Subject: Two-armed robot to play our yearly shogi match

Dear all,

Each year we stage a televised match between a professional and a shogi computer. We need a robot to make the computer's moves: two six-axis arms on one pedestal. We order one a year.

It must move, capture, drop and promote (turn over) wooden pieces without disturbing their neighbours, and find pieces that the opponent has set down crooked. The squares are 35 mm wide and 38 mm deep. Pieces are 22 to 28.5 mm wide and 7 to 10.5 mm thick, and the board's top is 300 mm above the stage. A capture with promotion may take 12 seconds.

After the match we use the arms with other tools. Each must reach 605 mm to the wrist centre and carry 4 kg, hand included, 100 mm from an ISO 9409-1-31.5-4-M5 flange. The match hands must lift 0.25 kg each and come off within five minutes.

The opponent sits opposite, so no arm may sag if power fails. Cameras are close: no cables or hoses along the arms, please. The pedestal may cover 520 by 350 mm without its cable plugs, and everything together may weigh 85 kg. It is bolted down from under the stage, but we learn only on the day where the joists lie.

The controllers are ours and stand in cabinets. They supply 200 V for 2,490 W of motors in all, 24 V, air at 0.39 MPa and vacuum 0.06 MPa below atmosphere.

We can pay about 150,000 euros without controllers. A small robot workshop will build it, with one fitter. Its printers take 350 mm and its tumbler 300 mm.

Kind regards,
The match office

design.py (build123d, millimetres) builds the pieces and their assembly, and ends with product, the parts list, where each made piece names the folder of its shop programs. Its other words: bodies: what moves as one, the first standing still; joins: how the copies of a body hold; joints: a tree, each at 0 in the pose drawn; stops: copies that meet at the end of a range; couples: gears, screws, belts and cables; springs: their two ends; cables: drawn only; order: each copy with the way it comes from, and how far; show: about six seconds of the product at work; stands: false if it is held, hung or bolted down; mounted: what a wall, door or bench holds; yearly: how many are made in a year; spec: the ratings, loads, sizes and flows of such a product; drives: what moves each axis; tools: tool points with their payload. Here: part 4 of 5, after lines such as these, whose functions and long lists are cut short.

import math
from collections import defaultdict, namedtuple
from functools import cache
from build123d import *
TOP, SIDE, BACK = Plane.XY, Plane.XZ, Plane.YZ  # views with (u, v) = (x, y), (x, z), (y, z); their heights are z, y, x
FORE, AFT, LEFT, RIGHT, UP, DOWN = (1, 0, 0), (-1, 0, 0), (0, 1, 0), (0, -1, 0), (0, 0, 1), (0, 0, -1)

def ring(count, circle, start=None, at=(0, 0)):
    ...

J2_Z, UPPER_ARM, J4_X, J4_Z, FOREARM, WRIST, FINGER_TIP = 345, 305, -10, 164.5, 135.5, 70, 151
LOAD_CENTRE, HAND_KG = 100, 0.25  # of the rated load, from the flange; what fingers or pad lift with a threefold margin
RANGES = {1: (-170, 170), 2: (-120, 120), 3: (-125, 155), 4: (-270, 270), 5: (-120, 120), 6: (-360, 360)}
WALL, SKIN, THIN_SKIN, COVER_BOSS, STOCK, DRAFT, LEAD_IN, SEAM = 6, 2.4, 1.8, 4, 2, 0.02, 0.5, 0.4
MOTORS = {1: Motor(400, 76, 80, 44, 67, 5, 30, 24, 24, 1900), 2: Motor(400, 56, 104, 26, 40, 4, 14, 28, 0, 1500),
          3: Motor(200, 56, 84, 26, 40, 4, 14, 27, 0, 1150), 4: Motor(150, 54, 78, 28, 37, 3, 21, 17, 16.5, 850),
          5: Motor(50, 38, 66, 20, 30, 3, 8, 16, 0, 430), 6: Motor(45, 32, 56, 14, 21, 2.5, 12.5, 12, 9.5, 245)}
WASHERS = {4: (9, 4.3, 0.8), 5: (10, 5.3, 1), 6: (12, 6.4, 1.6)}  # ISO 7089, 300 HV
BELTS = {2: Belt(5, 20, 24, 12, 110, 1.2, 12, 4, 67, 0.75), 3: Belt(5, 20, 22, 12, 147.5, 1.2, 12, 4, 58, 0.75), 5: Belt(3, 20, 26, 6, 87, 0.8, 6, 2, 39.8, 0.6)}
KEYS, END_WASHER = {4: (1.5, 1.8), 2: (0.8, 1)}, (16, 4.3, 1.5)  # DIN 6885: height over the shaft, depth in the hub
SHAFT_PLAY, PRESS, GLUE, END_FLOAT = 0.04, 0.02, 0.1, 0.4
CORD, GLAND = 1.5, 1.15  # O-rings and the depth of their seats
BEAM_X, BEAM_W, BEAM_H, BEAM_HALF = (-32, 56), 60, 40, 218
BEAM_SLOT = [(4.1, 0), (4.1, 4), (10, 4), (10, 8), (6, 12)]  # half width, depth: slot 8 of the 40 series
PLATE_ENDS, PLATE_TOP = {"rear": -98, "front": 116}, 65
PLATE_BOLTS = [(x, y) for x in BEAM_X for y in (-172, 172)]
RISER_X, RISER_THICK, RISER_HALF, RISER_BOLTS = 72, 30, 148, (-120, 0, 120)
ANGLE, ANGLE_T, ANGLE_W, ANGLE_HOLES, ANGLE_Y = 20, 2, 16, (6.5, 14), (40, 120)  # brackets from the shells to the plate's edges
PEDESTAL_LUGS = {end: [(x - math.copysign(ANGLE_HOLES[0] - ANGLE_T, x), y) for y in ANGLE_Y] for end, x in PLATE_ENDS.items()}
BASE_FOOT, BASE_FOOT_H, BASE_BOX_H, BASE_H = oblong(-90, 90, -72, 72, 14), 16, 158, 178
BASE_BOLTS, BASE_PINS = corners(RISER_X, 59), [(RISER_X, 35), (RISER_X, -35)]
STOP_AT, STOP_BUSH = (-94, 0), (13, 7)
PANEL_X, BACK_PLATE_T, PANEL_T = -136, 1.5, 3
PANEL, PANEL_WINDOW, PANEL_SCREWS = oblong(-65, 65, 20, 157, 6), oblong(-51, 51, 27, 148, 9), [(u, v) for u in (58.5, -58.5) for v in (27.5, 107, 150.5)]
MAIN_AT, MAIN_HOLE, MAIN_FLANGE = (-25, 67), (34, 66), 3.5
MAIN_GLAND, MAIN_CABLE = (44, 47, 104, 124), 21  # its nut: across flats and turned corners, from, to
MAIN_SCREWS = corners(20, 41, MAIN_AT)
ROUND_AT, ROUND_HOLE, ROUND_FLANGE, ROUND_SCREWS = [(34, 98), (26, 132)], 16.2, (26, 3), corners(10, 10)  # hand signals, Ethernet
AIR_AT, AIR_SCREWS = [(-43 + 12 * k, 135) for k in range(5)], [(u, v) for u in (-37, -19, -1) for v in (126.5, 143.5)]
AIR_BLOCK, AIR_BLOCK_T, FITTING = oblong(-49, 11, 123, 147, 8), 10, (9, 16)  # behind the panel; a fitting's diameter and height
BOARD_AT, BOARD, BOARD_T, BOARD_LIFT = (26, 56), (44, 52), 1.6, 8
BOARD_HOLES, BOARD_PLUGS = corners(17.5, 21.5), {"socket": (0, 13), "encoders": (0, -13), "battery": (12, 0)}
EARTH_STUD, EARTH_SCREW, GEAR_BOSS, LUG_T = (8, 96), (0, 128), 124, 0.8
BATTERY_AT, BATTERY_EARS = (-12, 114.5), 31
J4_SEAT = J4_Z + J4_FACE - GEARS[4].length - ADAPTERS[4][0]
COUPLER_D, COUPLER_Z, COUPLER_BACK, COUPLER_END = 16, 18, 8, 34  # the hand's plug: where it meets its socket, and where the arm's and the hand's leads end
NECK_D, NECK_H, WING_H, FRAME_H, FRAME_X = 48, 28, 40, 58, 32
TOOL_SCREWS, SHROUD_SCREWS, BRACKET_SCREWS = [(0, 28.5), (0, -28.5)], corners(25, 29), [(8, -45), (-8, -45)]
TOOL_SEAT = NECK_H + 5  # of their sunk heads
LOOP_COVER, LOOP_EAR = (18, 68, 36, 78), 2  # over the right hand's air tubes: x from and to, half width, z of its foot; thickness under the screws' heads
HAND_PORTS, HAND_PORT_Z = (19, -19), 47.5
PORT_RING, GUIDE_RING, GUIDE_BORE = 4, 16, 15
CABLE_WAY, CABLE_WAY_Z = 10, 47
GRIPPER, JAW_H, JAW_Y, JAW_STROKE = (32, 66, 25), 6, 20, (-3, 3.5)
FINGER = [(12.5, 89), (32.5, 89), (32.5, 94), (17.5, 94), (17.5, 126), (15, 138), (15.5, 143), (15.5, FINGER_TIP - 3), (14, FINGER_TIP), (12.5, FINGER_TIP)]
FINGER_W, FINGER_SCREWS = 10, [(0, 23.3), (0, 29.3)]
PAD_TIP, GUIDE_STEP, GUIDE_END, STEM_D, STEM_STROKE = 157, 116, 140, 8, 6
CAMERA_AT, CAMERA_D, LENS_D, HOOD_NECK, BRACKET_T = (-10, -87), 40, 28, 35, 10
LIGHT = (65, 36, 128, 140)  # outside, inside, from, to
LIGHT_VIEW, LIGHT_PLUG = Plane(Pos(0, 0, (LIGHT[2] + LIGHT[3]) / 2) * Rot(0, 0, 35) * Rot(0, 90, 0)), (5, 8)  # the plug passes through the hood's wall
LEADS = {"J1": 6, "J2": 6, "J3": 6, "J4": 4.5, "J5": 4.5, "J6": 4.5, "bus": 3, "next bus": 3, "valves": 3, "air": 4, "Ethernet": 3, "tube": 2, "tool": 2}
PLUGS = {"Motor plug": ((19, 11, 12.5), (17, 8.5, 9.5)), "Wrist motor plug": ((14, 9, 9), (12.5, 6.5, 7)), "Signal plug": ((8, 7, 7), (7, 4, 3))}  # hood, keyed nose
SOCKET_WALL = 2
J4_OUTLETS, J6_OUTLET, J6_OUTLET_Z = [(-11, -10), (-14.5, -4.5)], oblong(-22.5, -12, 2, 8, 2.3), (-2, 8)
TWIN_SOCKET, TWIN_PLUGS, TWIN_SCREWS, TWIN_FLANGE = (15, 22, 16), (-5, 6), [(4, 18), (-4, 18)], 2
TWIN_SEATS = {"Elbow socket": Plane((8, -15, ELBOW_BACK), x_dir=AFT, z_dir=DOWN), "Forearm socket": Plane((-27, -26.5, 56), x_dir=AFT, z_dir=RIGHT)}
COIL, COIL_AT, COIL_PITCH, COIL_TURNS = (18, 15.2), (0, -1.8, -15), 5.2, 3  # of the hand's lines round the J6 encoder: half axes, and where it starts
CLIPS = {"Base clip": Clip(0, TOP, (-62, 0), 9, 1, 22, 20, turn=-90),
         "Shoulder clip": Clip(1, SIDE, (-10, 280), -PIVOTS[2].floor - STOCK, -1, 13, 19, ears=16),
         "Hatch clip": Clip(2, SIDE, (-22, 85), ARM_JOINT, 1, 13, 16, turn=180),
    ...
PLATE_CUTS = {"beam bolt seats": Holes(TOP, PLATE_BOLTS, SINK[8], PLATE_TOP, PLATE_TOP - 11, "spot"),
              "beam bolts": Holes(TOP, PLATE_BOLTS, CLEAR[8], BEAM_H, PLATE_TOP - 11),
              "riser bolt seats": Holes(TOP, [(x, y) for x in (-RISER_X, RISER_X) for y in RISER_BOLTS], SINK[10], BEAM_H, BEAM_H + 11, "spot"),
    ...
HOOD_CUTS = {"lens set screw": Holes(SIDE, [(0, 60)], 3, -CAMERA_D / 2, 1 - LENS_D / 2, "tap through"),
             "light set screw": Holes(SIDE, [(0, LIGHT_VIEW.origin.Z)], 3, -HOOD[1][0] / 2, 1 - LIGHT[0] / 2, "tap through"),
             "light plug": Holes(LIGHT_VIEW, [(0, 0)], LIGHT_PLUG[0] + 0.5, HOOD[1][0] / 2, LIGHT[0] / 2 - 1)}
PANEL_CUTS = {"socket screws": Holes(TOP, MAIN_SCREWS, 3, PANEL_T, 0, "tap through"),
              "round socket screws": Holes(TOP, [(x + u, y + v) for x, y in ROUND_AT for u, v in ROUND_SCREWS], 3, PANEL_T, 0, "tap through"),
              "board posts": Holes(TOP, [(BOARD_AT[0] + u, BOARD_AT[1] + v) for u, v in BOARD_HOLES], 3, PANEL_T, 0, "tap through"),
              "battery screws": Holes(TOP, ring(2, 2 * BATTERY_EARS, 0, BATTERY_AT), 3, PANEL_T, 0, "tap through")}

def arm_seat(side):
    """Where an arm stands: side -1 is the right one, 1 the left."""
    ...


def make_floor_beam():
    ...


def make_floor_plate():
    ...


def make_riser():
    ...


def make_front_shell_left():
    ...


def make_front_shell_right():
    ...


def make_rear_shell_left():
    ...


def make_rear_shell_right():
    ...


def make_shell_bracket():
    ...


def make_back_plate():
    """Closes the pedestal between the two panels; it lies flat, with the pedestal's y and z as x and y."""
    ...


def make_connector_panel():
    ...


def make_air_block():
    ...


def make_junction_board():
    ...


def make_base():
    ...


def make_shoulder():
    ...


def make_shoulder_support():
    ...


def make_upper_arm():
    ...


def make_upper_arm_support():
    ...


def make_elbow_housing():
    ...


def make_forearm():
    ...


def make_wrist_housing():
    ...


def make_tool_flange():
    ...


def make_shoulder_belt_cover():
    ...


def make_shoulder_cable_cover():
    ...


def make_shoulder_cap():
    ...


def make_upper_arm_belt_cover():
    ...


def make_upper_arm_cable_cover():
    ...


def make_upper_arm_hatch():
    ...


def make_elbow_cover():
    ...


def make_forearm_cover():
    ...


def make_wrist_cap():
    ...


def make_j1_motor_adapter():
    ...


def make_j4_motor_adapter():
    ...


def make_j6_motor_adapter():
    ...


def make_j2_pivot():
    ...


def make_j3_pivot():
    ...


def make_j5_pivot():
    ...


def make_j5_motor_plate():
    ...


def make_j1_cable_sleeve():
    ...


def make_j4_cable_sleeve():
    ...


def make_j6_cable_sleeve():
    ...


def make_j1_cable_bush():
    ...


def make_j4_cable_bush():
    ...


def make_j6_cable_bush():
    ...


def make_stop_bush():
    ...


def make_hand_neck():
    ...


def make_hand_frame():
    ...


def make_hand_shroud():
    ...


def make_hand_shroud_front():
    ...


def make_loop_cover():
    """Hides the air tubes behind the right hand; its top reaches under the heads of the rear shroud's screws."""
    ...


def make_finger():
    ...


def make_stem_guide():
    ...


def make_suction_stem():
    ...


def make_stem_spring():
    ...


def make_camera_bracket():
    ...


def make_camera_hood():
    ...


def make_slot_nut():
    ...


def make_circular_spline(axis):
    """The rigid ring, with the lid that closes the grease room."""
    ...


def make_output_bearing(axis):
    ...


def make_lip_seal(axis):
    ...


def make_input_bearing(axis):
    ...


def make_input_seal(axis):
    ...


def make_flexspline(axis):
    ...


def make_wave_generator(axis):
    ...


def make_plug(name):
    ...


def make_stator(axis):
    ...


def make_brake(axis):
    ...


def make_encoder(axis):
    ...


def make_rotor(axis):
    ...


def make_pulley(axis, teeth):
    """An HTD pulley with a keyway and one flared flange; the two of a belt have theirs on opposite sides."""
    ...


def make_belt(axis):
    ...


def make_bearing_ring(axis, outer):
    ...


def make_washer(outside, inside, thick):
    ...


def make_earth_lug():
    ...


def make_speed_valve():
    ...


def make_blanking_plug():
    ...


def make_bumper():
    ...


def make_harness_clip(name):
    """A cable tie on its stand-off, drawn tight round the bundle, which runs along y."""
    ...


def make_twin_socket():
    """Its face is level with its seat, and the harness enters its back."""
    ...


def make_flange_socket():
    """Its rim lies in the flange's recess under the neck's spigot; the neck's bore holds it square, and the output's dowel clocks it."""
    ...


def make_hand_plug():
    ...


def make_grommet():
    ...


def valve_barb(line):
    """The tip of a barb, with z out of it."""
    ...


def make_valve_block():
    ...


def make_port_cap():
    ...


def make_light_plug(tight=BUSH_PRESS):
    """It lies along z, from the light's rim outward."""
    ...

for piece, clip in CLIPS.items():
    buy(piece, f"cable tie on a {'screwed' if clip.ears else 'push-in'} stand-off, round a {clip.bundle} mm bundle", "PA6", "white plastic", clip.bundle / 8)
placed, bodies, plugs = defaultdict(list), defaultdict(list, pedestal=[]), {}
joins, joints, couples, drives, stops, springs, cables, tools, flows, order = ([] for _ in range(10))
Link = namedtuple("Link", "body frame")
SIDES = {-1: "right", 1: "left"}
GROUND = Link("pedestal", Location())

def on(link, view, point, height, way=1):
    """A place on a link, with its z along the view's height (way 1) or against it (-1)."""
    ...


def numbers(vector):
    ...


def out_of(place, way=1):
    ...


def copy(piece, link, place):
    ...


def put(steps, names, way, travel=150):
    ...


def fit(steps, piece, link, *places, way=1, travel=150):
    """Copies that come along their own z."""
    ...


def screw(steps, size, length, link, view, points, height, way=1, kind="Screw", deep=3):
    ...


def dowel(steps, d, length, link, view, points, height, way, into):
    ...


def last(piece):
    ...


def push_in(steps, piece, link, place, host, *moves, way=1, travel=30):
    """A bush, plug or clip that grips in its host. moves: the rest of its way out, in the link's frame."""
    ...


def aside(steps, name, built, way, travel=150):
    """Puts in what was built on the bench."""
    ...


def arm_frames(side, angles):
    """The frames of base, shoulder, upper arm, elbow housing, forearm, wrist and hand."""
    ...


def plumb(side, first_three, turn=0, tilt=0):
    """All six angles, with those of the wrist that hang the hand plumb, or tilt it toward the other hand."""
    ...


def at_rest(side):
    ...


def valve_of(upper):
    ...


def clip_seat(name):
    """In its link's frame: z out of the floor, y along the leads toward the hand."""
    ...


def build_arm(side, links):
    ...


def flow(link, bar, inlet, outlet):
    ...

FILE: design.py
def build_hand(side, hand, flange):
    steps = []
    fit(steps, "Hand frame", hand, hand.frame)
    push_in(steps, "Grommet", hand, on(hand, BACK, (0, CABLE_WAY_Z), FRAME_X), last("Hand frame"))
    if side < 0:
        fit(steps, "Speed valve", hand, *[on(hand, BACK, (y, HAND_PORT_Z), FRAME_X) * Rot(0, 0, turn) for y, turn in zip(HAND_PORTS, (0, -90))])
        fit(steps, f"O-ring {PORT_RING}", hand, *[on(hand, TOP, (0, y), FRAME_H - GLAND / 2) for y in HAND_PORTS])
        for y in HAND_PORTS:
            flow(hand, 3.9, (FRAME_X + 8, y, HAND_PORT_Z), (0, y, FRAME_H + 3))
    else:
        fit(steps, "Vacuum nipple", hand, on(hand, TOP, (0, 0), FRAME_H - 4, -1))
        flow(hand, -0.6, (0, 0, PAD_TIP - 2.5), (0, 0, FRAME_H - 7))
    push_in(steps, "Hand plug", hand, hand.frame, last("Hand frame"), way=-1)
    tools.append({"on": flange, "at": numbers(on(hand, TOP, (0, 0), LOAD_CENTRE).position), "payload_kg": 4})
    if side < 0:
        # the fingers stand free of the shroud; they close to 19 mm, with 44 N at most
        jaws = [Link(f"{name} finger", hand.frame * Rot(0, 0, turn)) for name, turn in (("inner", 0), ("outer", 180))]
        body, *slides = put(steps, [copy("Gripper", hand, hand.frame)] + [copy("Gripper jaw", jaw, jaw.frame) for jaw in jaws], out_of(hand.frame), 30)
        screw(steps, 4, 30, hand, TOP, TOOL_SCREWS, TOOL_SEAT, -1, deep=TOOL_SEAT)
        for jaw, slide in zip(jaws, slides):
            fit(steps, "Finger", jaw, jaw.frame, travel=20)
            screw(steps, 3, 8, jaw, TOP, FINGER_SCREWS, FINGER[2][1])
            place = on(jaw, SIDE, (0, FRAME_H + GRIPPER[2] - 4), JAW_Y)
            joints.append({"name": jaw.body, "type": "slide", "on": hand.body, "moves": jaw.body, "at": numbers(place.position), "axis": out_of(place), "range": list(JAW_STROKE)})
            stops.extend({"joint": jaw.body, "at": end, "between": [slide, body]} for end in JAW_STROKE)
            drives.append({"joint": jaw.body, "by": [body, slide], "rated": 23, "peak": 44, "speed": 100})  # a 12 mm piston at 0.2 and 0.39 MPa
    else:
        stem, bench = Link("suction stem", hand.frame), []
        guide, = fit(bench, "Stem guide", hand, hand.frame)
        rod, = fit(bench, "Suction stem", stem, hand.frame, way=-1)
        pad = copy("Suction pad", stem, hand.frame)
        spring, = fit(bench, "Stem spring", hand, on(hand, TOP, (0, 0), FRAME_H), way=-1)
        fit(bench, f"O-ring {GUIDE_RING}", hand, on(hand, TOP, (0, 0), FRAME_H + GLAND / 2), way=-1)
        aside(steps, "sucker", bench, out_of(hand.frame), 20)
        screw(steps, 4, 30, hand, TOP, TOOL_SCREWS, TOOL_SEAT, -1, deep=TOOL_SEAT)
        joins.append([pad, rod, "press"])
        ends = [numbers(on(hand, TOP, (0, 0), z).position) for z in (FRAME_H, GUIDE_STEP - 4)]
        joints.append({"name": stem.body, "type": "slide", "on": hand.body, "moves": stem.body, "at": ends[1], "axis": out_of(hand.frame, -1), "range": [0, STEM_STROKE]})
        stops.extend([{"joint": stem.body, "at": 0, "between": [rod, guide]}, {"joint": stem.body, "at": STEM_STROKE, "between": [pad, guide]}])
        springs.append({"copy": spring, "from": [hand.body, ends[0]], "to": [stem.body, ends[1]]})
    holder, tip = ("Gripper", FINGER_TIP) if side < 0 else ("Stem guide", PAD_TIP)
    tools.append({"on": last(holder), "at": numbers(on(hand, TOP, (0, 0), tip).position), "payload_kg": HAND_KG})
    for piece, way in (("Hand shroud", 1), ("Hand shroud front", -1)):
        bench, points = [], [(x, y) for x, y in SHROUD_SCREWS if x * way > 0]
        half, = fit(bench, piece, hand, hand.frame)
        joins.extend([insert, half, "press"] for insert in screw(bench, 3, 6, hand, TOP, points, FRAME_H, -1, "Insert"))
        aside(steps, f"{SIDES[side]} {piece.lower()}", bench, out_of(on(hand, BACK, (0, 0), 0, way)), 70)
        covered = side < 0 < way
        if covered:  # the cover over the air tubes shares the rear shroud's screws
            put(steps, [copy("Loop cover", hand, hand.frame)], out_of(on(hand, BACK, (0, 0), 0)), 60)
        screw(steps, 3, 25, hand, TOP, points, WING_H - LOOP_EAR * covered, -1)
    if side > 0:
        put(steps, [pad], out_of(hand.frame), 12)
        eye, bench = Link(hand.body, on(hand, TOP, CAMERA_AT, 0)), []
        fit(bench, "Camera bracket", hand, hand.frame)
        fit(bench, "Camera hood", hand, eye.frame)
        screw(bench, 4, 6, eye, SIDE, [(0, WING_H + BRACKET_T / 2)], -(HOOD_NECK - SHAFT_PLAY) / 2 - 6, -1, "Set screw")
        fit(bench, "Camera", hand, eye.frame, way=-1)
        screw(bench, 3, 4, eye, SIDE, HOOD_CUTS["lens set screw"].points, -(LENS_D - SHAFT_PLAY) / 2 - 4, -1, "Set screw")
        fit(bench, "Ring light", hand, eye.frame)
        screw(bench, 3, 4, eye, SIDE, HOOD_CUTS["light set screw"].points, -(LIGHT[0] - 0.1) / 2 - 4, -1, "Set screw")
        push_in(bench, "Light plug", hand, eye.frame * LIGHT_VIEW.location, last("Ring light"))
        aside(steps, "camera", bench, out_of(on(hand, SIDE, (0, 0), 0, -1)), 40)
        screw(steps, 4, 20, hand, TOP, BRACKET_SCREWS, NECK_H, -1)
    return steps


def panel_of(base):
    """The connector panel's frame: z = 0 is its outer face, and z points into the base."""
    return Link(base.body, on(base, BACK, (0, 0), PANEL_X - BACK_PLATE_T - PANEL_T))


def build_panel(side, base):
    panel, bench = panel_of(base), []
    fit(bench, "Connector panel", panel, panel.frame)
    sockets = fit(bench, "Round socket", panel, *[on(panel, TOP, p, 0, -1) for p in ROUND_AT])
    screw(bench, 3, 6, panel, TOP, PANEL_CUTS["round socket screws"].points, -ROUND_FLANGE[1], -1, "Button screw")
    fit(bench, "Air block", panel, panel.frame)
    screw(bench, 3, 8, panel, TOP, AIR_SCREWS, 0, -1, "Button screw")
    for face, way in ((PANEL_T, -1), (PANEL_T + AIR_BLOCK_T, 1)):
        fit(bench, "Air fitting", panel, *[on(panel, TOP, p, face, way) for p in AIR_AT])
    fit(bench, "Main socket", panel, on(panel, TOP, MAIN_AT, 0, -1))
    screw(bench, 3, 6, panel, TOP, MAIN_SCREWS, -MAIN_FLANGE, -1)
    fit(bench, "Board post", panel, *[on(panel, TOP, p, PANEL_T) for p in PANEL_CUTS["board posts"].points])
    fit(bench, "Junction board", panel, on(panel, TOP, BOARD_AT, PANEL_T + BOARD_LIFT))
    screw(bench, 3, 6, panel, TOP, PANEL_CUTS["board posts"].points, PANEL_T + BOARD_LIFT + BOARD_T)
    fit(bench, "Battery", panel, on(panel, TOP, BATTERY_AT, PANEL_T))
    screw(bench, 3, 5, panel, TOP, PANEL_CUTS["battery screws"].points, PANEL_T + 2)
    screw(bench, 4, 8, panel, TOP, [EARTH_STUD], 0, -1, "Button screw")
    fit(bench, "Earth lug", panel, on(panel, TOP, EARTH_STUD, PANEL_T))
    fit(bench, "Nut M4", panel, on(panel, TOP, EARTH_STUD, PANEL_T + LUG_T))
    aside(order, f"{SIDES[side]} panel", bench, out_of(panel.frame, -1))
    screw(order, 4, 12, panel, TOP, PANEL_SCREWS, 0, -1, "Button screw")
    return sockets


def plug_in(panel, sockets):
    put(order, [copy(piece, panel, on(panel, TOP, MAIN_AT, 0, -1)) for piece in ("Main plug", "Plug latch")], out_of(panel.frame, -1))
    for piece, point, socket in zip(("Round plug", "Ethernet plug"), ROUND_AT, sockets):
        joins.append([*fit(order, piece, panel, on(panel, TOP, point, 0, -1)), socket, "press"])  # a push-pull latch


def build_robot():
    fit(order, "Floor beam", GROUND, *[Pos(x, 0, 0) for x in BEAM_X])
    for side in SIDES:
        put(order, [copy("Slot nut", GROUND, Pos(x, y, BEAM_H - BEAM_SLOT[1][1])) for x, y in PLATE_BOLTS if y * side > 0], [0, side, 0], 80)
    bench = []
    fit(bench, "Floor plate", GROUND, Pos())
    risers = fit(bench, "Riser", GROUND, Pos(RISER_X, 0, 0), Pos(-RISER_X, 0, 0))
    screw(bench, 10, 35, GROUND, TOP, PLATE_CUTS["riser bolts"].points, BEAM_H + 11, -1)
    aside(order, "stand", bench, [0, 0, 1])
    screw(order, 8, 25, GROUND, TOP, PLATE_BOLTS, PLATE_TOP - 11)
    arms = {}
    for side, name in SIDES.items():
        names = [GROUND.body] + [f"{name} {link}" for link in ("shoulder", "upper arm", "elbow", "forearm", "wrist", "hand")]
        arms[side] = base, *_ = [Link(*pair) for pair in zip(names, arm_frames(side, at_rest(side)))]
        dowel(order, 6, 20, base, TOP, BASE_PINS, -11, 1, risers[:1] * 2)
        aside(order, f"{name} arm", build_arm(side, arms[side]), out_of(base.frame), 400)
        for point in BASE_BOLTS:
            screw(order, 10, 35, base, TOP, [point], BASE_FOOT_H - STOCK)
    fit(order, "Back plate", GROUND, on(GROUND, BACK, (0, 0), PANEL_X - BACK_PLATE_T), way=-1)
    sockets = {side: build_panel(side, arms[side][0]) for side in SIDES}
    for end, way in (("front", 1), ("rear", -1)):
        bench, halves = [], []
        for side, name in SIDES.items():
            halves += put(bench, [copy(f"{end.title()} shell {name}", GROUND, Pos())], [0, side, 0])
            inserts = screw(bench, 4, 8, GROUND, TOP, [(x, side * y) for x, y in PEDESTAL_LUGS[end]], PLATE_TOP, -1, "Insert")
            joins.extend([insert, halves[-1], "press"] for insert in inserts)
        joins.append([*halves, "glue"])
        lugs = [(x, side * y) for x, y in PEDESTAL_LUGS[end] for side in SIDES]
        face = PLATE_ENDS[end] + way * ANGLE_T
        fit(bench, "Shell bracket", GROUND, *[Plane((face, y, PLATE_TOP), x_dir=(-way, 0, 0), z_dir=(0, 0, -1)).location for _, y in lugs])
        screw(bench, 4, 8, GROUND, TOP, lugs, PLATE_TOP - ANGLE_T, -1)
        aside(order, f"{end} shell", bench, [way, 0, 0], 320)
        screw(order, 4, 12, GROUND, BACK, PLATE_CUTS[f"{end} bracket screws"].points, face, way, "Button screw")
    for base, *_ in arms.values():  # the shoulder's lug meets this bolt just past either end of J1's range
        fit(order, "Stop bush", base, on(base, TOP, STOP_AT, BASE_H), travel=30)
        screw(order, 8, 20, base, TOP, [STOP_AT], BASE_H + STOP_BUSH[1], deep=10)
    for side, links in arms.items():
        plug_in(panel_of(links[0]), sockets[side])
        wire_arm(side, links)  # the harness is threaded joint by joint, before covers and panel; it has no step in the order


# ================================================================ cables
# Each arm's controller stands in a cabinet of its own and feeds these rails through the main plug:
#   motor power   three phases, 200 V, one amplifier an axis, in a screened lead with the earth core and the brake's pair of 0.14 mm2
#                 J1, J2 (8 A peak, 2.7 A rated) and J3 (5 A): 4 x 0.75 mm2, cores of 1.6 mm, 6 mm overall
#                 J4 (3.9 A peak, 1.3 A rated), J5 and J6 (1.6 A): 4 x 0.34 mm2, cores of 1.2 mm, 4.5 mm overall
#                 J4 and J6 have flying leads, which plug into twin sockets right under the elbow cover and the right forearm cover
#   brakes        24 V, 0.35 A each, one output an axis
#   encoders      5 V, 0.6 A and an RS-485 pair: socket, junction board, then from each encoder's plug to the next
#   backup        3.6 V, 0.2 mA from the battery, through the junction board's diode
#   earth         from the socket's first-mating pin to the panel's stud and the base; each power lead's core earths its motor's link, 0.08 ohm at most
# The round plug brings 24 V, fused at 0.5 A: the outputs for the valve's two coils, and on the left arm a pair of its own, through the flange's socket, for the ring light.
# Air at 0.39 MPa (right arm) or vacuum (left arm) goes from the first fitting to the valve under the upper arm's cable cover, and on through the flange's socket to the hand.
# Stop button and area sensor lie in the controller's two-channel chain, which cuts motor power and closes all brakes of both arms.
# Every lead from the panel lies in a service loop, so that the panel comes out 100 mm while it is wired.
# Inside an arm a lead has no jacket: its ETFE cores lie loose and greased in a braid, and each twists by itself between the clips on either side of a joint.
# The Ethernet lead is two such pairs of 1.4 mm, each in its own screen. No plug takes any movement: a clip follows the last joint that its lead crosses.
# From clip to clip the leads are free over 360 (J1), 225 (J2), 135 (J3), 190 (J4; the hand's lines 275), 110 (J5) and, with the coil round the encoder, 500 mm (J6).
# At the ends of the ranges no core, pair or tube is sheared by more than 1.9 %, as a 6 mm robot cable is at 360 degrees a metre; in J6, by 1.3 %.
# The leads fill 45, 39 and 35 % of the sleeves of J1, J4 and J6. They are threaded with crimped contacts, which then snap into their plugs.
def cable(d, colour, *points):
    cables.append({"d": d, "finish": colour, "through": [[link.body, numbers((link.frame * Pos(p)).position), numbers((Plane(link.frame).from_local_coords(tuple(way)) - link.frame.position).normalized())]
                                                         for link, p, way in points]})

def runs_of(links):
    """The stretches of the harness: the leads that lie round each, and its stations: link, place, direction, and the bundle's turn."""
    base, shoulder, upper, elbow, fork, wrist, hand = links

    def clip(name, turn):
        seat = Plane(clip_seat(name))
        return {name: (links[CLIPS[name].link], seat.origin + seat.z_dir * CLIPS[name].lift, seat.y_dir, turn)}

    def coil(turn, steps=8):
        (a, b), angles = COIL, [math.tau * k / steps for k in range(COIL_TURNS * steps + 1)]
        return {f"coil {k}": (wrist, Vector(COIL_AT) + (-a * math.sin(t), b * math.cos(t), -COIL_PITCH * t / math.tau),
                              (-a * math.cos(t), -b * math.sin(t), -COIL_PITCH / math.tau), turn) for k, t in enumerate(angles)}
    return [(["air", "valves", "tool", "Ethernet"],
             {"fold": (base, (-55, 17, 111), (0.8, -0.3, -1), 205), "fold front": (base, (-58, 12, 82), (-1, -0.1, -0.9), 184),
              "fold back": (base, (-94, 12, 66), (-1, 0, -0.8), 185), "fold end": (base, (-97, 11, 40), (0.8, -0.1, -1), 166)}),
            (["J2", "J1", "J4", "J5", "J6", "J3"],
             {"loop": (base, (-91, -24, 55), (1, 0, -0.2), 352), "loop foot": (base, (-49, -24, 66), (0.8, 0.1, 1), 337), "loop front": (base, (-48, -14, 103), (-0.8, 0.5, 1), 338),
              "loop top": (base, (-80, -4, 113), (-1, 0.2, -0.3), 327), "loop back": (base, (-104, -3, 79), (-0.1, -0.1, -1), 320), "loop end": (base, (-99, -3, 49), (0.6, 0.1, -1), 309)}),
            (["J2", "J1", "J4", "J5", "J6", "J3", "air", "valves", "tool", "Ethernet", "bus"], clip("Base clip", 7)),
            (["J2", "J4", "J5", "J6", "J3", "air", "valves", "tool", "Ethernet", "bus"],
             {"under J1": (base, (-23, -2, 31), (1, 0.1, 0.2), 14), "rise": (base, (-9, -1, 38), (1, 0.1, 0.95), 8), "into J1": (base, (0, 0, 59), UP, 358), "J1": (shoulder, (0, 0, 198), UP, 30),
              "over J1": (shoulder, (-3, -13, 223), (-0.2, -1, 0.6), 46), "saddle": (shoulder, (-6, -36, 228), (-0.1, -1, -0.1), 65), "joint": (shoulder, (-6.5, -42, 227), (-0.1, -1, -0.2), 65),
              "window": (shoulder, (-6.5, -69.5, 236.5), (-0.1, -0.9, 1), 100), "cheek": (shoulder, (-7.5, -75.5, 248.5), (-0.1, -0.2, 1), 101)}),
            (["J2", "J4", "J5", "J6", "J3", "air", "valves", "tool", "Ethernet", "next bus", "bus"], clip("Shoulder clip", 110)),
            (["J4", "J5", "J6", "J3", "air", "valves", "tool", "Ethernet", "next bus"],
             {"to J2": (shoulder, (-7, -73, 319), (0.1, 0.1, 1), 135), "J2 pivot": (shoulder, (-5, -63, 338), (0.2, 1, 0.8), 132), "J2": (shoulder, (0, -49, 346), (0.7, 1, 0.5), 129),
              "J2 bearing": (upper, (20, -36, -1), (1, 0.5, 0.3), 150), "hub": (upper, (37, -20, 22), (-0.1, 0.4, 1), 173), "arm": (upper, (6, -12, 51), (-1, -0.1, 0.2), 190),
              **clip("Hatch clip", 216), "neck": (upper, (-21, -33, 120), (0, -0.8, 1), 197)}),
            (["J4", "J5", "J6", "air", "valves", "tool", "Ethernet"], {"tail": (upper, (-18, -47, 137), (0.2, -0.6, 1), 167)}),
            (["J4", "J5", "J6", "tool", "Ethernet", "bus"], {"cover": (upper, (1, -60, 188), (0.5, 0.1, 1), 171)}),
            (["J4", "J5", "J6", "tube", "tool", "Ethernet", "bus"],
             {**clip("Upper arm clip", 169), "to J3": (upper, (6, -69, 289), UP, 141), "J3 pivot": (upper, (1, -63, 305), (-0.75, 1, 0.95), 137), "J3": (upper, (-7, -46, 309), (-0.2, 1, -0.2), 131),
              "J3 bearing": (elbow, (0, -21, 2), (-0.4, 0.8, 1), 1)}),
            (["J4", "J5", "J6", "tube", "tool", "Ethernet", "next bus", "bus"], clip("Elbow clip", 63)),
            (["J5", "J6", "tube", "tool", "Ethernet", "next bus"],
             {"to J4": (elbow, (-10, -7, 40), (0.05, 1, 0.8), 69), "into J4": (elbow, (J4_X, 0, 56), UP, 101), "J4": (fork, (0, 0, 5), UP, 55)}),
            (["J5", "J6", "next bus"], {"to the ledge": (fork, (-12, 2, 24), (-1, 0.4, 0.45), 44), **clip("Ledge clip", 79)}),
            (["tube", "tool", "Ethernet"], {"under J5": (fork, (8, 7, 26), (1, -0.4, 0.7), 103), "flank": (fork, (14, -34, 29), (-0.6, -1, 0.2), 86), "tine": (fork, (5, -42, 59), (0.1, 0.8, 1), 118)}),
            (["tube", "tool", "Ethernet", "bus", "J6"],
             {**clip("Forearm clip", 227), "bow": (fork, (14, -41, 105), (1, -0.1, 1), 256), "to J5": (fork, (18, -42, 124), (-0.4, 0, 1), 260),
              "J5 pivot": (fork, (7, -36, 136.5), (-0.8, 1, 0.5), 264)}),
            (["tube", "tool", "Ethernet"],
             {"J5": (wrist, (1, -25, 1), (0.7, 1, -0.6), 45), "wrist": (wrist, (6, -20, -3), (1, 0.7, -0.8), 2), **clip("Wrist clip", 323), "to the coil": (wrist, (12, 11, -15), (-1, 0.5, -0.2), 298),
              **coil(259), "cap": (wrist, (-16, 6, -31), (-0.5, -1, 0.1), 276), "cap side": (wrist, (-12, -18, -34), (1, -0.5, -0.4), 299), "cap corner": (wrist, (-1, -17, -36.5), (1, 0.7, -0.05), 290),
              "cap top": (wrist, (4, -8.5, -34.5), (0.1, 1, 0.55), 277), "into J6": (wrist, (0, 0, -19), UP, 307), "flange": (hand, (0, 0, COUPLER_BACK), UP, 265)})]


def lanes_round(names):
    """Angle and radius of each lead, in the smallest bundle round which they lie side by side."""
    sizes = [LEADS[name] for name in names]
    bundle, steps = sum(sorted(sizes)[-2:]), [math.inf]
    while sum(steps) > math.tau:
        bundle += 0.05
        steps = [2 * math.asin(math.sqrt(a * b / (bundle - a) / (bundle - b))) for a, b in zip(sizes, sizes[1:] + sizes[:1])]
    return {name: (steps[-1] / 2 + sum(steps[:k]), (bundle - sizes[k]) / 2) for k, name in enumerate(names)}


def harness(links):
    """Each lead's lane in the bundle."""
    lanes, spoke, before = defaultdict(dict), Vector(LEFT), Vector(FORE)
    for names, stations in runs_of(links):
        for station, (link, point, way, turn) in stations.items():
            ahead = Vector(way).normalized()
            spoke -= (before + ahead) * (spoke.dot(ahead) / (1 + before.dot(ahead)))  # carried along without twist
            before, across = ahead, Plane(point, x_dir=spoke, z_dir=ahead)
            for name, (angle, out) in lanes_round(names).items():
                lanes[name][station] = (link, across.from_local_coords(ring(1, 2 * out, turn + math.degrees(angle))[0]), way)
    return lanes


def wire_arm(side, links):
    base, shoulder, upper, elbow, fork, wrist, hand = links
    panel, valve, lanes = panel_of(base), valve_of(upper), harness(links)
    power, signal, air, earth, black = "#e07818 plastic", "#2f8f46 plastic", "#3a78d0 plastic", "#b4c818 plastic", "black rubber"

    def along(lead, first, last):
        names = list(lanes[lead])
        return [lanes[lead][name] for name in names[names.index(first):names.index(last) + 1]]

    def into(socket, lead, face, way=-1):
        """A lead's end on one face of a plug's hood."""
        link, piece = plugs[side, socket, lead]
        length, width, height = PLUGS[piece][0]
        return link, (face[0] * length / 2, face[1] * width / 2, (1 + face[2]) * height / 2), Vector(face) * way

    def out(socket, lead, face):
        return into(socket, lead, face, 1)

    def inside(point, du=0, dv=0, z=12, way=UP):
        return panel, (point[0] + du, point[1] + dv, z), way

    def behind(link, socket, k, x=0, way=UP):
        """A lead's end in the back of a twin socket: k is 0 for power, 1 for the bus."""
        return Link(link.body, link.frame * TWIN_SEATS[socket].location), (x, TWIN_PLUGS[k], -TWIN_SOCKET[2]), way

    def barb(line, way=UP):
        return Link(valve.body, valve.frame * valve_barb(line)), (0, 0, 0), way

    def from_j4(k):
        return elbow, (J4_X + J4_OUTLETS[k][0], J4_OUTLETS[k][1], J4_SEAT - MOTORS[4].length - SOCKET_WALL), DOWN

    def to_j6(lead, end):
        """Through one end of the flat clip, and into the motor's outlet."""
        c = CLIPS["J6 lead clip"]
        return [(wrist, (c.at[0], y, c.floor - c.lift + end * (c.bundle - LEADS[lead] - 0.5) / 2), LEFT) for y in (c.at[1], min(v - r for _, v, r in J6_OUTLET))]

    # power and brake leads, one a motor: through the service loop, and through a clip after their last joint
    for lead, pin, branch, *ends in (
            ("J1", (-8, 4), "Base clip", into(1, "power", AFT)),
            ("J2", (8, 4), "Shoulder clip", (shoulder, (4, -83, 312), (1, 0.15, 0.75)), (shoulder, (26, -78, 315), (1, 0.3, -0.4)), (shoulder, (40, -71, 296), (0.1, 0.2, -1)), into(2, "power", AFT)),
            ("J3", (8, -8), "neck", (upper, (-29, -45, 133), (-0.3, -0.9, 1)), into(3, "power", AFT)),
            ("J4", (-8, -8), "Elbow clip", (elbow, (-3, -24, 51.5), (1, -0.25, 0.75)), (elbow, (24, -24, 52), (1, 0.2, -0.8)), (elbow, (29, -19, 20), (-0.5, 0.1, -1)), behind(elbow, "Elbow socket", 0)),
            ("J5", (-8, -20), "Ledge clip", (fork, (-2, 0.5, 73.5), (1, -0.5, 0.2)), (fork, (6, -5, 73), (1, -1, -0.3)), (fork, (15, -21, 70), (0.3, -1, 0)),
             (fork, (17, -34.5, 64.5), (0, -1, -1)), into(5, "power", AFT)),
            ("J6", (8, -20), "Ledge clip", (fork, (-28.5, 2.5, 55), (0.2, -0.85, 1)), behind(fork, "Forearm socket", 0))):
        cable(LEADS[lead], power, inside(MAIN_AT, *pin), *along(lead, "loop", branch), *ends)
    # the flying leads of J4 and J6
    bus = LEADS["bus"]
    cable(LEADS["J4"], power, from_j4(0), (elbow, (-27, -16, 11), (-0.1, -0.2, -1)), (elbow, (-19, -20, -26), (0.5, 0, -1)), (elbow, (-13, -20, -36), (0.9, 0, -1)), into(4, "power", FORE))
    cable(bus, signal, from_j4(1), (elbow, (-32, -9, 11), (-0.1, -0.1, -1)), (elbow, (-16, -9, -32), (0.9, 0, -1)), into(4, "signal", FORE))
    cable(LEADS["J6"], power, out(6, "power", AFT), (fork, (-7.9, -35.5, 63.3), (1, -0.8, 0.5)), (fork, (-2.2, -39.4, 68.3), (0.7, -0.4, 1)), *along("J6", "Forearm clip", "J5 pivot"),
          (wrist, (-7, -29.5, 1.5), (-0.15, 1, -0.3)), (wrist, (-16, -13.5, 1), (-0.9, 1, 0.1)), *to_j6("J6", -1))
    cable(bus, signal, out(6, "signal", UP), (fork, (-24.8, -41.1, 52.2), (0.7, -1, 0.7)), (fork, (-19.3, -44.4, 57.6), (1, 0, 1)), *along("bus", "Forearm clip", "J5 pivot"),
          (wrist, (-4.5, -25, 1), (-0.3, 1, 0.3)), *to_j6("bus", 1))
    # earth, battery, and the encoders' bus from plug to plug
    stud, board = (EARTH_STUD, 13, 0, PANEL_T + 2.2), PANEL_T + BOARD_LIFT + BOARD_T
    cable(2.6, earth, inside(MAIN_AT, 8, 24), (base, (-86, -21, 115), (0.3, 0.6, 1)), inside(*stud, (-0.6, 0, -1)))
    cable(2.6, earth, inside(*stud, (0.6, 0, 1)), (base, (-94, 40, 48), (1, -0.5, 0.3)), (base, (-82, 32, 52), (1, -0.6, 0.3)), (base, (-61, 31, 80), (-0.1, 0.2, 1)), (base, (-68, 29, 112), (0, -0.3, 1)),
          (base, (-GEAR_BOSS / 2 - 2.2, 13, EARTH_SCREW[1]), RIGHT))
    cable(2, "red plastic", inside(BATTERY_AT, 20, 0, PANEL_T + 17), (base, (-109, 24, 86), (-0.2, 0.6, -1)), inside(BOARD_AT, *BOARD_PLUGS["battery"], board, DOWN))
    cable(bus, signal, inside(MAIN_AT, 8, 14), (base, (-112, 5, 75), (0.1, 1, -0.3)), inside(BOARD_AT, *BOARD_PLUGS["socket"], board, DOWN))
    cable(bus, signal, inside(BOARD_AT, *BOARD_PLUGS["encoders"], board), (base, (-72, 27, 52), (1, 0, 0.4)), (base, (-54, 26, 72), (0.1, -0.1, 1)), (base, (-72, 24, 91), (-1, -0.1, 0)),
          (base, (-90, 22, 72), (0.1, -0.1, -1)), (base, (-70, 21, 54), (1, 0, -0.3)), into(1, "signal", AFT))
    cable(bus, signal, out(1, "signal", UP), (base, (-14, 24, 34), (-1, 0.3, -0.3)), (base, (-70.5, 34.5, 40.5), (-1, -0.3, 0.15)), (base, (-82, 17, 40), (0.2, -1, -0.2)),
          *along("bus", "Base clip", "Shoulder clip"), (shoulder, (1, -79, 313), (1, 0.7, 0.2)), (shoulder, (24, -67, 278), DOWN), into(2, "signal", AFT))
    cable(bus, signal, out(2, "signal", UP), (shoulder, (-6, -85, 245), (-1, -0.2, 0.6)), *along("next bus", "Shoulder clip", "neck"), (upper, (-10, -43, 133), (0.4, -0.2, 1)), into(3, "signal", AFT))
    cable(bus, signal, out(3, "signal", UP), (upper, (2, -64, 174), (0, -0.1, 1)), *along("bus", "cover", "Elbow clip"),
          (elbow, (0, -14, 46), (1, 0.1, 0)), (elbow, (20, -10, 23), DOWN), behind(elbow, "Elbow socket", 1, -2))
    cable(bus, signal, behind(elbow, "Elbow socket", 1, 2, DOWN), *along("next bus", "Elbow clip", "Ledge clip"), (fork, (-30, -0.5, 47.5), (0.1, -1, 0.7)), behind(fork, "Forearm socket", 1, 2))
    cable(bus, signal, behind(fork, "Forearm socket", 1, -2, DOWN), (fork, (-24, 2, 59), (0.25, 0.35, 1)), (fork, (-9, -1, 72), (1, -0.6, 0)), (fork, (6.5, -32.5, 67), (0.1, -1, -0.7)), into(5, "signal", AFT))
    # the valve, and the lines on to the flange's socket; the tool's line is the gripper's second tube, or the ring light's lead from the round socket
    cable(LEADS["air"], air, inside(AIR_AT[2], z=PANEL_T + AIR_BLOCK_T + FITTING[1]), (base, (-85, 0, 126), (0.7, 1, -0.4)), *along("air", "fold", "tail"),
          (upper, (-29, -66, 169), (-1, 0, 1)), barb("air", DOWN))
    cable(LEADS["valves"], black, inside(ROUND_AT[0], 0, -3), *along("valves", "fold", "tail"), (upper, (-24, -73, 189), (-0.3, -0.1, 1)), into("valves", "signal", AFT))
    cable(LEADS["tube"], black, barb("tube"), *along("tube", "Upper arm clip", "flange"))
    if side < 0:
        cable(LEADS["tool"], black, barb("tool"), *along("tool", "Upper arm clip", "flange"))
    else:
        cable(LEADS["tool"], black, inside(ROUND_AT[0], 0, 3), *along("tool", "fold", "flange"))
        cable(LEADS["Ethernet"], black, inside(ROUND_AT[1]), *along("Ethernet", "fold", "flange"))

    def from_hand_plug(y, z):
        return [(hand, (-3 - z, y, COUPLER_END), UP), (hand, (1 - z, y, CABLE_WAY_Z + z - 4), (1, 0, 1)), (hand, (11, y, CABLE_WAY_Z + z), FORE), (hand, (FRAME_X + 2, y, CABLE_WAY_Z + z), FORE)]

    if side < 0:
        port = FRAME_X + 11.5
        cable(LEADS["tube"], black, *from_hand_plug(2, 1), (hand, (60, 5, 60), (0, 0.3, 1)), (hand, (52, 14, 71), (-1, 0.6, 0)), (hand, (port, HAND_PORTS[0], HAND_PORT_Z + 13), DOWN))
        cable(LEADS["tool"], black, *from_hand_plug(2, -1), (hand, (42, -1.5, 47), (0.6, -0.8, 0.2)), (hand, (port, HAND_PORTS[1] + 13, HAND_PORT_Z), RIGHT))
    else:
        light = Link(hand.body, on(hand, TOP, CAMERA_AT, 0) * LIGHT_VIEW.location)
        cable(LEADS["tube"], black, (hand, (0, 0, COUPLER_END), UP), (hand, (0, 0, FRAME_H - 11), UP))
        cable(LEADS["Ethernet"], black, *from_hand_plug(2, 0), (hand, (50, -22, 36), (0, -1, -0.5)), (hand, (30, -52, -8), (-0.4, -0.3, -1)),
              (hand, (6, -72, -36), (-1, -1, 0)), (hand, (*CAMERA_AT, -16), UP))
        cable(LEADS["tool"], black, *from_hand_plug(-2, 0), (hand, (48, -20, 49), RIGHT), (hand, (38, -54, 80), (-0.1, -0.2, 1)),
              (hand, (35, -56, 120), UP), (light, (0, 0, LIGHT[0] / 2 + LIGHT_PLUG[1]), DOWN))
    # outside: down from the plugs to the opening in the stage
    camera_lead = (5, ROUND_AT[1], 24, 130, (panel, (30, 122, -85), (0.1, -0.5, -1)))
    for d, point, z, reach, *over in [(MAIN_CABLE, MAIN_AT, MAIN_GLAND[3] - 2, 90), (11, ROUND_AT[0], 84, 105)] + [camera_lead] * (side > 0):
        start = on(panel, TOP, point, -z).position
        cable(d, black, (panel, (*point, -z), DOWN), *over, (GROUND, (start.X - reach, start.Y, 90), (-0.1, 0, -1)), (GROUND, (start.X - reach + 10, start.Y, d), (0.3, 0, -1)))


BOARD_TOP, LIFT, PIECE_H, PUSH = 300, 70, 7, 3  # of the shogi board in front of the robot; how far the suction stem gives
OVERHANG = 1.5  # of a gripped piece beyond the fingers' tips
SUCK, GRIP = BOARD_TOP + PIECE_H - PUSH, BOARD_TOP + OVERHANG
OWN, TAKEN, STAND, MEETING = (300, -70), (380, 40), (280, 330), (340, 500)  # the hands meet in the middle plane, at this x and z


def reach(side, x, y, z, turn=0, tilt=0):
    """The joints' values that bring a hand's tip to a point."""
    centre = (arm_seat(side).inverse() * Pos(x, y, z) * Rot(-side * tilt, 0, 0) * Pos(0, 0, WRIST + (FINGER_TIP if side < 0 else PAD_TIP))).position
    out, rise, fore = math.hypot(centre.X, centre.Y), centre.Z - J2_Z, math.hypot(J4_X, J4_Z + FOREARM)
    bend = math.acos((out ** 2 + rise ** 2 - UPPER_ARM ** 2 - fore ** 2) / (2 * UPPER_ARM * fore))
    lift = math.atan2(out, rise) - math.atan2(fore * math.sin(bend), UPPER_ARM + fore * math.cos(bend))
    angles = plumb(side, [math.degrees(a) for a in (math.atan2(centre.Y, centre.X), lift, bend - math.asin(J4_X / fore))], turn, tilt)
    return {f"{SIDES[side]} J{k}": round(a - b, 2) for k, (a, b) in enumerate(zip(angles, at_rest(side)), 1)}


def meet(side, gap):
    """A hand that faces the other, with its tip so far from the underside of the piece between them."""
    return reach(side, MEETING[0], side * gap, MEETING[1], tilt=90)


def rest(side):
    return {f"{SIDES[side]} J{k}": 0 for k in RANGES}


def fingers(gap):
    return {"inner finger": gap, "outer finger": gap}


SHOW = [(reach(1, TAKEN[0], TAKEN[1] - CAMERA_AT[1], BOARD_TOP + 2 * LIFT), 1),  # the camera finds the piece
        (reach(1, *TAKEN, SUCK) | {"suction stem": PUSH}, 0.5), (reach(1, *TAKEN, BOARD_TOP + LIFT) | {"suction stem": 0}, 0.3),
        (reach(1, *STAND, BOARD_TOP + PIECE_H, 180) | reach(-1, *OWN, BOARD_TOP + LIFT) | fingers(JAW_STROKE[1]), 1.1),  # the captured piece is turned and laid aside
        (reach(1, *STAND, BOARD_TOP + 2 * LIFT) | reach(-1, *OWN, GRIP), 0.6), (fingers(0), 0.2),
        (reach(-1, *OWN, BOARD_TOP + LIFT), 0.3), (meet(-1, OVERHANG) | meet(1, LIFT), 1),  # the own piece changes hands, and so turns over
        (meet(1, 0), 0.4), (meet(1, -PUSH) | {"suction stem": PUSH}, 0.3),  # the pad presses on and seals before the fingers let go
        (fingers(JAW_STROKE[1]), 0.2), (meet(-1, 2 * LIFT) | {"suction stem": 0}, 0.4),
        (rest(-1) | reach(1, *TAKEN, BOARD_TOP + LIFT), 1.1), (reach(1, *TAKEN, SUCK) | {"suction stem": PUSH}, 0.4),
        (reach(1, *TAKEN, BOARD_TOP + 2 * LIFT) | {"suction stem": 0}, 0.3), (rest(1) | fingers(0), 0.9)]


def copies(piece, shape):
    return [place * shape for place in placed[piece]]


build_robot()

if __name__ == "__main__":
    assembly = Compound(children=[
        *copies("Floor beam", make_floor_beam()),  # Floor beam
        *copies("Floor plate", make_floor_plate()),  # Floor plate
        *copies("Riser", make_riser()),  # Riser
        *copies("Base", make_base()),  # Base
        *copies("J1 motor adapter", make_j1_motor_adapter()),  # J1 motor adapter
        *copies("Shoulder", make_shoulder()),  # Shoulder
        *copies("J1 cable sleeve", make_j1_cable_sleeve()),  # J1 cable sleeve
        *copies("Shoulder cap", make_shoulder_cap()),  # Shoulder cap
        *copies("Upper arm", make_upper_arm()),  # Upper arm
        *copies("Elbow housing", make_elbow_housing()),  # Elbow housing
        *copies("Upper arm support", make_upper_arm_support()),  # Upper arm support
        *copies("J3 pivot", make_j3_pivot()),  # J3 pivot
        *copies("Shoulder support", make_shoulder_support()),  # Shoulder support
        *copies("J2 pivot", make_j2_pivot()),  # J2 pivot
        *copies("J4 motor adapter", make_j4_motor_adapter()),  # J4 motor adapter
        *copies("Forearm", make_forearm()),  # Forearm
        *copies("J4 cable sleeve", make_j4_cable_sleeve()),  # J4 cable sleeve
        *copies("Wrist housing", make_wrist_housing()),  # Wrist housing
        *copies("J5 pivot", make_j5_pivot()),  # J5 pivot
        *copies("J5 motor plate", make_j5_motor_plate()),  # J5 motor plate
        *copies("J6 motor adapter", make_j6_motor_adapter()),  # J6 motor adapter
        *copies("Tool flange", make_tool_flange()),  # Tool flange
        *copies("J6 cable sleeve", make_j6_cable_sleeve()),  # J6 cable sleeve
        *copies("Shoulder belt cover", make_shoulder_belt_cover()),  # Shoulder belt cover
        *copies("Shoulder cable cover", make_shoulder_cable_cover()),  # Shoulder cable cover
        *copies("Upper arm belt cover", make_upper_arm_belt_cover()),  # Upper arm belt cover
        *copies("Upper arm cable cover", make_upper_arm_cable_cover()),  # Upper arm cable cover
        *copies("Forearm cover", make_forearm_cover()),  # Forearm cover
        *copies("Upper arm hatch", make_upper_arm_hatch()),  # Upper arm hatch
        *copies("Elbow cover", make_elbow_cover()),  # Elbow cover
        *copies("Wrist cap", make_wrist_cap()),  # Wrist cap
        *copies("Hand neck", make_hand_neck()),  # Hand neck
        *copies("Hand frame", make_hand_frame()),  # Hand frame
        *copies("Finger", make_finger()),  # Finger
        *copies("Hand shroud", make_hand_shroud()),  # Hand shroud
        *copies("Hand shroud front", make_hand_shroud_front()),  # Hand shroud front
        *copies("Loop cover", make_loop_cover()),  # Loop cover
        *copies("Stem guide", make_stem_guide()),  # Stem guide
        *copies("Suction stem", make_suction_stem()),  # Suction stem
        *copies("Stem spring", make_stem_spring()),  # Stem spring
        *copies("Camera bracket", make_camera_bracket()),  # Camera bracket
        *copies("Camera hood", make_camera_hood()),  # Camera hood
        *copies("Back plate", make_back_plate()),  # Back plate
        *copies("Connector panel", make_connector_panel()),  # Connector panel
        *copies("Junction board", make_junction_board()),  # Junction board
        *copies("Front shell right", make_front_shell_right()),  # Front shell right
        *copies("Front shell left", make_front_shell_left()),  # Front shell left
        *copies("Rear shell right", make_rear_shell_right()),  # Rear shell right
        *copies("Rear shell left", make_rear_shell_left()),  # Rear shell left
        *copies("Stop bush", make_stop_bush()),  # Stop bush
        *copies("Shell bracket", make_shell_bracket()),  # Shell bracket
        *copies("Air block", make_air_block()),  # Air block
        *copies("J1 cable bush", make_j1_cable_bush()),  # J1 cable bush
        *copies("J4 cable bush", make_j4_cable_bush()),  # J4 cable bush
        *copies("J6 cable bush", make_j6_cable_bush()),  # J6 cable bush
        *copies("Slot nut", make_slot_nut()),  # Slot nut
        *copies("Earth lug", make_earth_lug()),  # Earth lug
        *copies("J1 stator", make_stator(1)),  # J1 stator
        *copies("J1 rotor", make_rotor(1)),  # J1 rotor
        *copies("J1 brake", make_brake(1)),  # J1 brake
        *copies("J1 encoder", make_encoder(1)),  # J1 encoder
        *copies("J1 wave generator", make_wave_generator(1)),  # J1 wave generator
        *copies("J1 flexspline", make_flexspline(1)),  # J1 flexspline
        *copies("J1 circular spline", make_circular_spline(1)),  # J1 circular spline
        *copies("J1 output bearing", make_output_bearing(1)),  # J1 output bearing
        *copies("J1 lip seal", make_lip_seal(1)),  # J1 lip seal
        *copies("J1 input bearing", make_input_bearing(1)),  # J1 input bearing
        *copies("J1 input seal", make_input_seal(1)),  # J1 input seal
        *copies("J2 stator", make_stator(2)),  # J2 stator
        *copies("J2 rotor", make_rotor(2)),  # J2 rotor
        *copies("J2 brake", make_brake(2)),  # J2 brake
        *copies("J2 encoder", make_encoder(2)),  # J2 encoder
        *copies("Washer M4", make_washer(*WASHERS[4])),  # Washer M4
        *copies("Washer M5", make_washer(*WASHERS[5])),  # Washer M5
        *copies("Washer M6", make_washer(*WASHERS[6])),  # Washer M6
        *copies("End washer", make_washer(*END_WASHER)),  # End washer
        *copies("J2 wave generator", make_wave_generator(2)),  # J2 wave generator
        *copies("J2 flexspline", make_flexspline(2)),  # J2 flexspline
        *copies("J2 circular spline", make_circular_spline(2)),  # J2 circular spline
        *copies("J2 output bearing", make_output_bearing(2)),  # J2 output bearing
        *copies("J2 lip seal", make_lip_seal(2)),  # J2 lip seal
        *copies("J2 input bearing", make_input_bearing(2)),  # J2 input bearing
        *copies("J2 input seal", make_input_seal(2)),  # J2 input seal
        *copies("J2 belt", make_belt(2)),  # J2 belt
        *copies("J2 bearing outer ring", make_bearing_ring(2, outer=True)),  # J2 bearing outer ring
        *copies("J2 bearing inner ring", make_bearing_ring(2, outer=False)),  # J2 bearing inner ring
        *copies("J3 stator", make_stator(3)),  # J3 stator
        *copies("J3 rotor", make_rotor(3)),  # J3 rotor
        *copies("J3 brake", make_brake(3)),  # J3 brake
        *copies("J3 encoder", make_encoder(3)),  # J3 encoder
        *copies("J3 wave generator", make_wave_generator(3)),  # J3 wave generator
        *copies("J3 flexspline", make_flexspline(3)),  # J3 flexspline
        *copies("J3 circular spline", make_circular_spline(3)),  # J3 circular spline
        *copies("J3 output bearing", make_output_bearing(3)),  # J3 output bearing
        *copies("J3 lip seal", make_lip_seal(3)),  # J3 lip seal
        *copies("J3 input bearing", make_input_bearing(3)),  # J3 input bearing
        *copies("J3 input seal", make_input_seal(3)),  # J3 input seal
        *copies("J3 belt", make_belt(3)),  # J3 belt
        *copies("J3 bearing outer ring", make_bearing_ring(3, outer=True)),  # J3 bearing outer ring
        *copies("J3 bearing inner ring", make_bearing_ring(3, outer=False)),  # J3 bearing inner ring
        *copies("J4 stator", make_stator(4)),  # J4 stator
        *copies("J4 rotor", make_rotor(4)),  # J4 rotor
        *copies("J4 brake", make_brake(4)),  # J4 brake
        *copies("J4 encoder", make_encoder(4)),  # J4 encoder
        *copies("J4 wave generator", make_wave_generator(4)),  # J4 wave generator
        *copies("J4 flexspline", make_flexspline(4)),  # J4 flexspline
        *copies("J4 circular spline", make_circular_spline(4)),  # J4 circular spline
        *copies("J4 output bearing", make_output_bearing(4)),  # J4 output bearing
        *copies("J4 lip seal", make_lip_seal(4)),  # J4 lip seal
        *copies("J4 input bearing", make_input_bearing(4)),  # J4 input bearing
        *copies("J4 input seal", make_input_seal(4)),  # J4 input seal
        *copies("Blanking plug", make_blanking_plug()),  # Blanking plug
        *copies("J5 bearing outer ring", make_bearing_ring(5, outer=True)),  # J5 bearing outer ring
        *copies("J5 bearing inner ring", make_bearing_ring(5, outer=False)),  # J5 bearing inner ring
        *copies("J5 wave generator", make_wave_generator(5)),  # J5 wave generator
        *copies("J5 flexspline", make_flexspline(5)),  # J5 flexspline
        *copies("J5 circular spline", make_circular_spline(5)),  # J5 circular spline
        *copies("J5 output bearing", make_output_bearing(5)),  # J5 output bearing
        *copies("J5 lip seal", make_lip_seal(5)),  # J5 lip seal
        *copies("J5 input bearing", make_input_bearing(5)),  # J5 input bearing
        *copies("J5 input seal", make_input_seal(5)),  # J5 input seal
        *copies("J5 stator", make_stator(5)),  # J5 stator
        *copies("J5 rotor", make_rotor(5)),  # J5 rotor
        *copies("J5 brake", make_brake(5)),  # J5 brake
        *copies("J5 encoder", make_encoder(5)),  # J5 encoder
        *copies("J5 belt", make_belt(5)),  # J5 belt
        *copies("J6 stator", make_stator(6)),  # J6 stator
        *copies("J6 rotor", make_rotor(6)),  # J6 rotor
        *copies("J6 brake", make_brake(6)),  # J6 brake
        *copies("J6 encoder", make_encoder(6)),  # J6 encoder
        *copies("J6 wave generator", make_wave_generator(6)),  # J6 wave generator
        *copies("J6 flexspline", make_flexspline(6)),  # J6 flexspline
        *copies("J6 circular spline", make_circular_spline(6)),  # J6 circular spline
        *copies("J6 output bearing", make_output_bearing(6)),  # J6 output bearing
        *copies("J6 lip seal", make_lip_seal(6)),  # J6 lip seal
        *copies("J6 input bearing", make_input_bearing(6)),  # J6 input bearing
        *copies("J6 input seal", make_input_seal(6)),  # J6 input seal
        *copies("Motor pulley", make_pulley(2, BELTS[2].small)),  # Motor pulley
        *copies("J5 motor pulley", make_pulley(5, BELTS[5].small)),  # J5 motor pulley
        *copies("J2 gear pulley", make_pulley(2, BELTS[2].large)),  # J2 gear pulley
        *copies("J3 gear pulley", make_pulley(3, BELTS[3].large)),  # J3 gear pulley
        *copies("J5 gear pulley", make_pulley(5, BELTS[5].large)),  # J5 gear pulley
        *copies("Base clip", make_harness_clip("Base clip")),  # Base clip
        *copies("Shoulder clip", make_harness_clip("Shoulder clip")),  # Shoulder clip
        *copies("Upper arm clip", make_harness_clip("Upper arm clip")),  # Upper arm clip
        *copies("Elbow clip", make_harness_clip("Elbow clip")),  # Elbow clip
        *copies("Forearm clip", make_harness_clip("Forearm clip")),  # Forearm clip
        *copies("Wrist clip", make_harness_clip("Wrist clip")),  # Wrist clip
        *copies("Hatch clip", make_harness_clip("Hatch clip")),  # Hatch clip
        *copies("Ledge clip", make_harness_clip("Ledge clip")),  # Ledge clip
        *copies("J6 lead clip", make_harness_clip("J6 lead clip")),  # J6 lead clip
        *copies("Motor plug", make_plug("Motor plug")),  # Motor plug
        *copies("Wrist motor plug", make_plug("Wrist motor plug")),  # Wrist motor plug
        *copies("Signal plug", make_plug("Signal plug")),  # Signal plug
        *copies("Elbow socket", make_twin_socket()),  # Elbow socket
        *copies("Forearm socket", make_twin_socket()),  # Forearm socket
        *copies("Flange socket", make_flange_socket()),  # Flange socket
        *copies("Hand plug", make_hand_plug()),  # Hand plug
        *copies("Light plug", make_light_plug()),  # Light plug
        *copies("Grommet", make_grommet()),  # Grommet
        *copies("Bumper", make_bumper()),  # Bumper
        *copies("Valve block", make_valve_block()),  # Valve block
        *copies("Port cap", make_port_cap()),  # Port cap
        *copies("Speed valve", make_speed_valve()),  # Speed valve
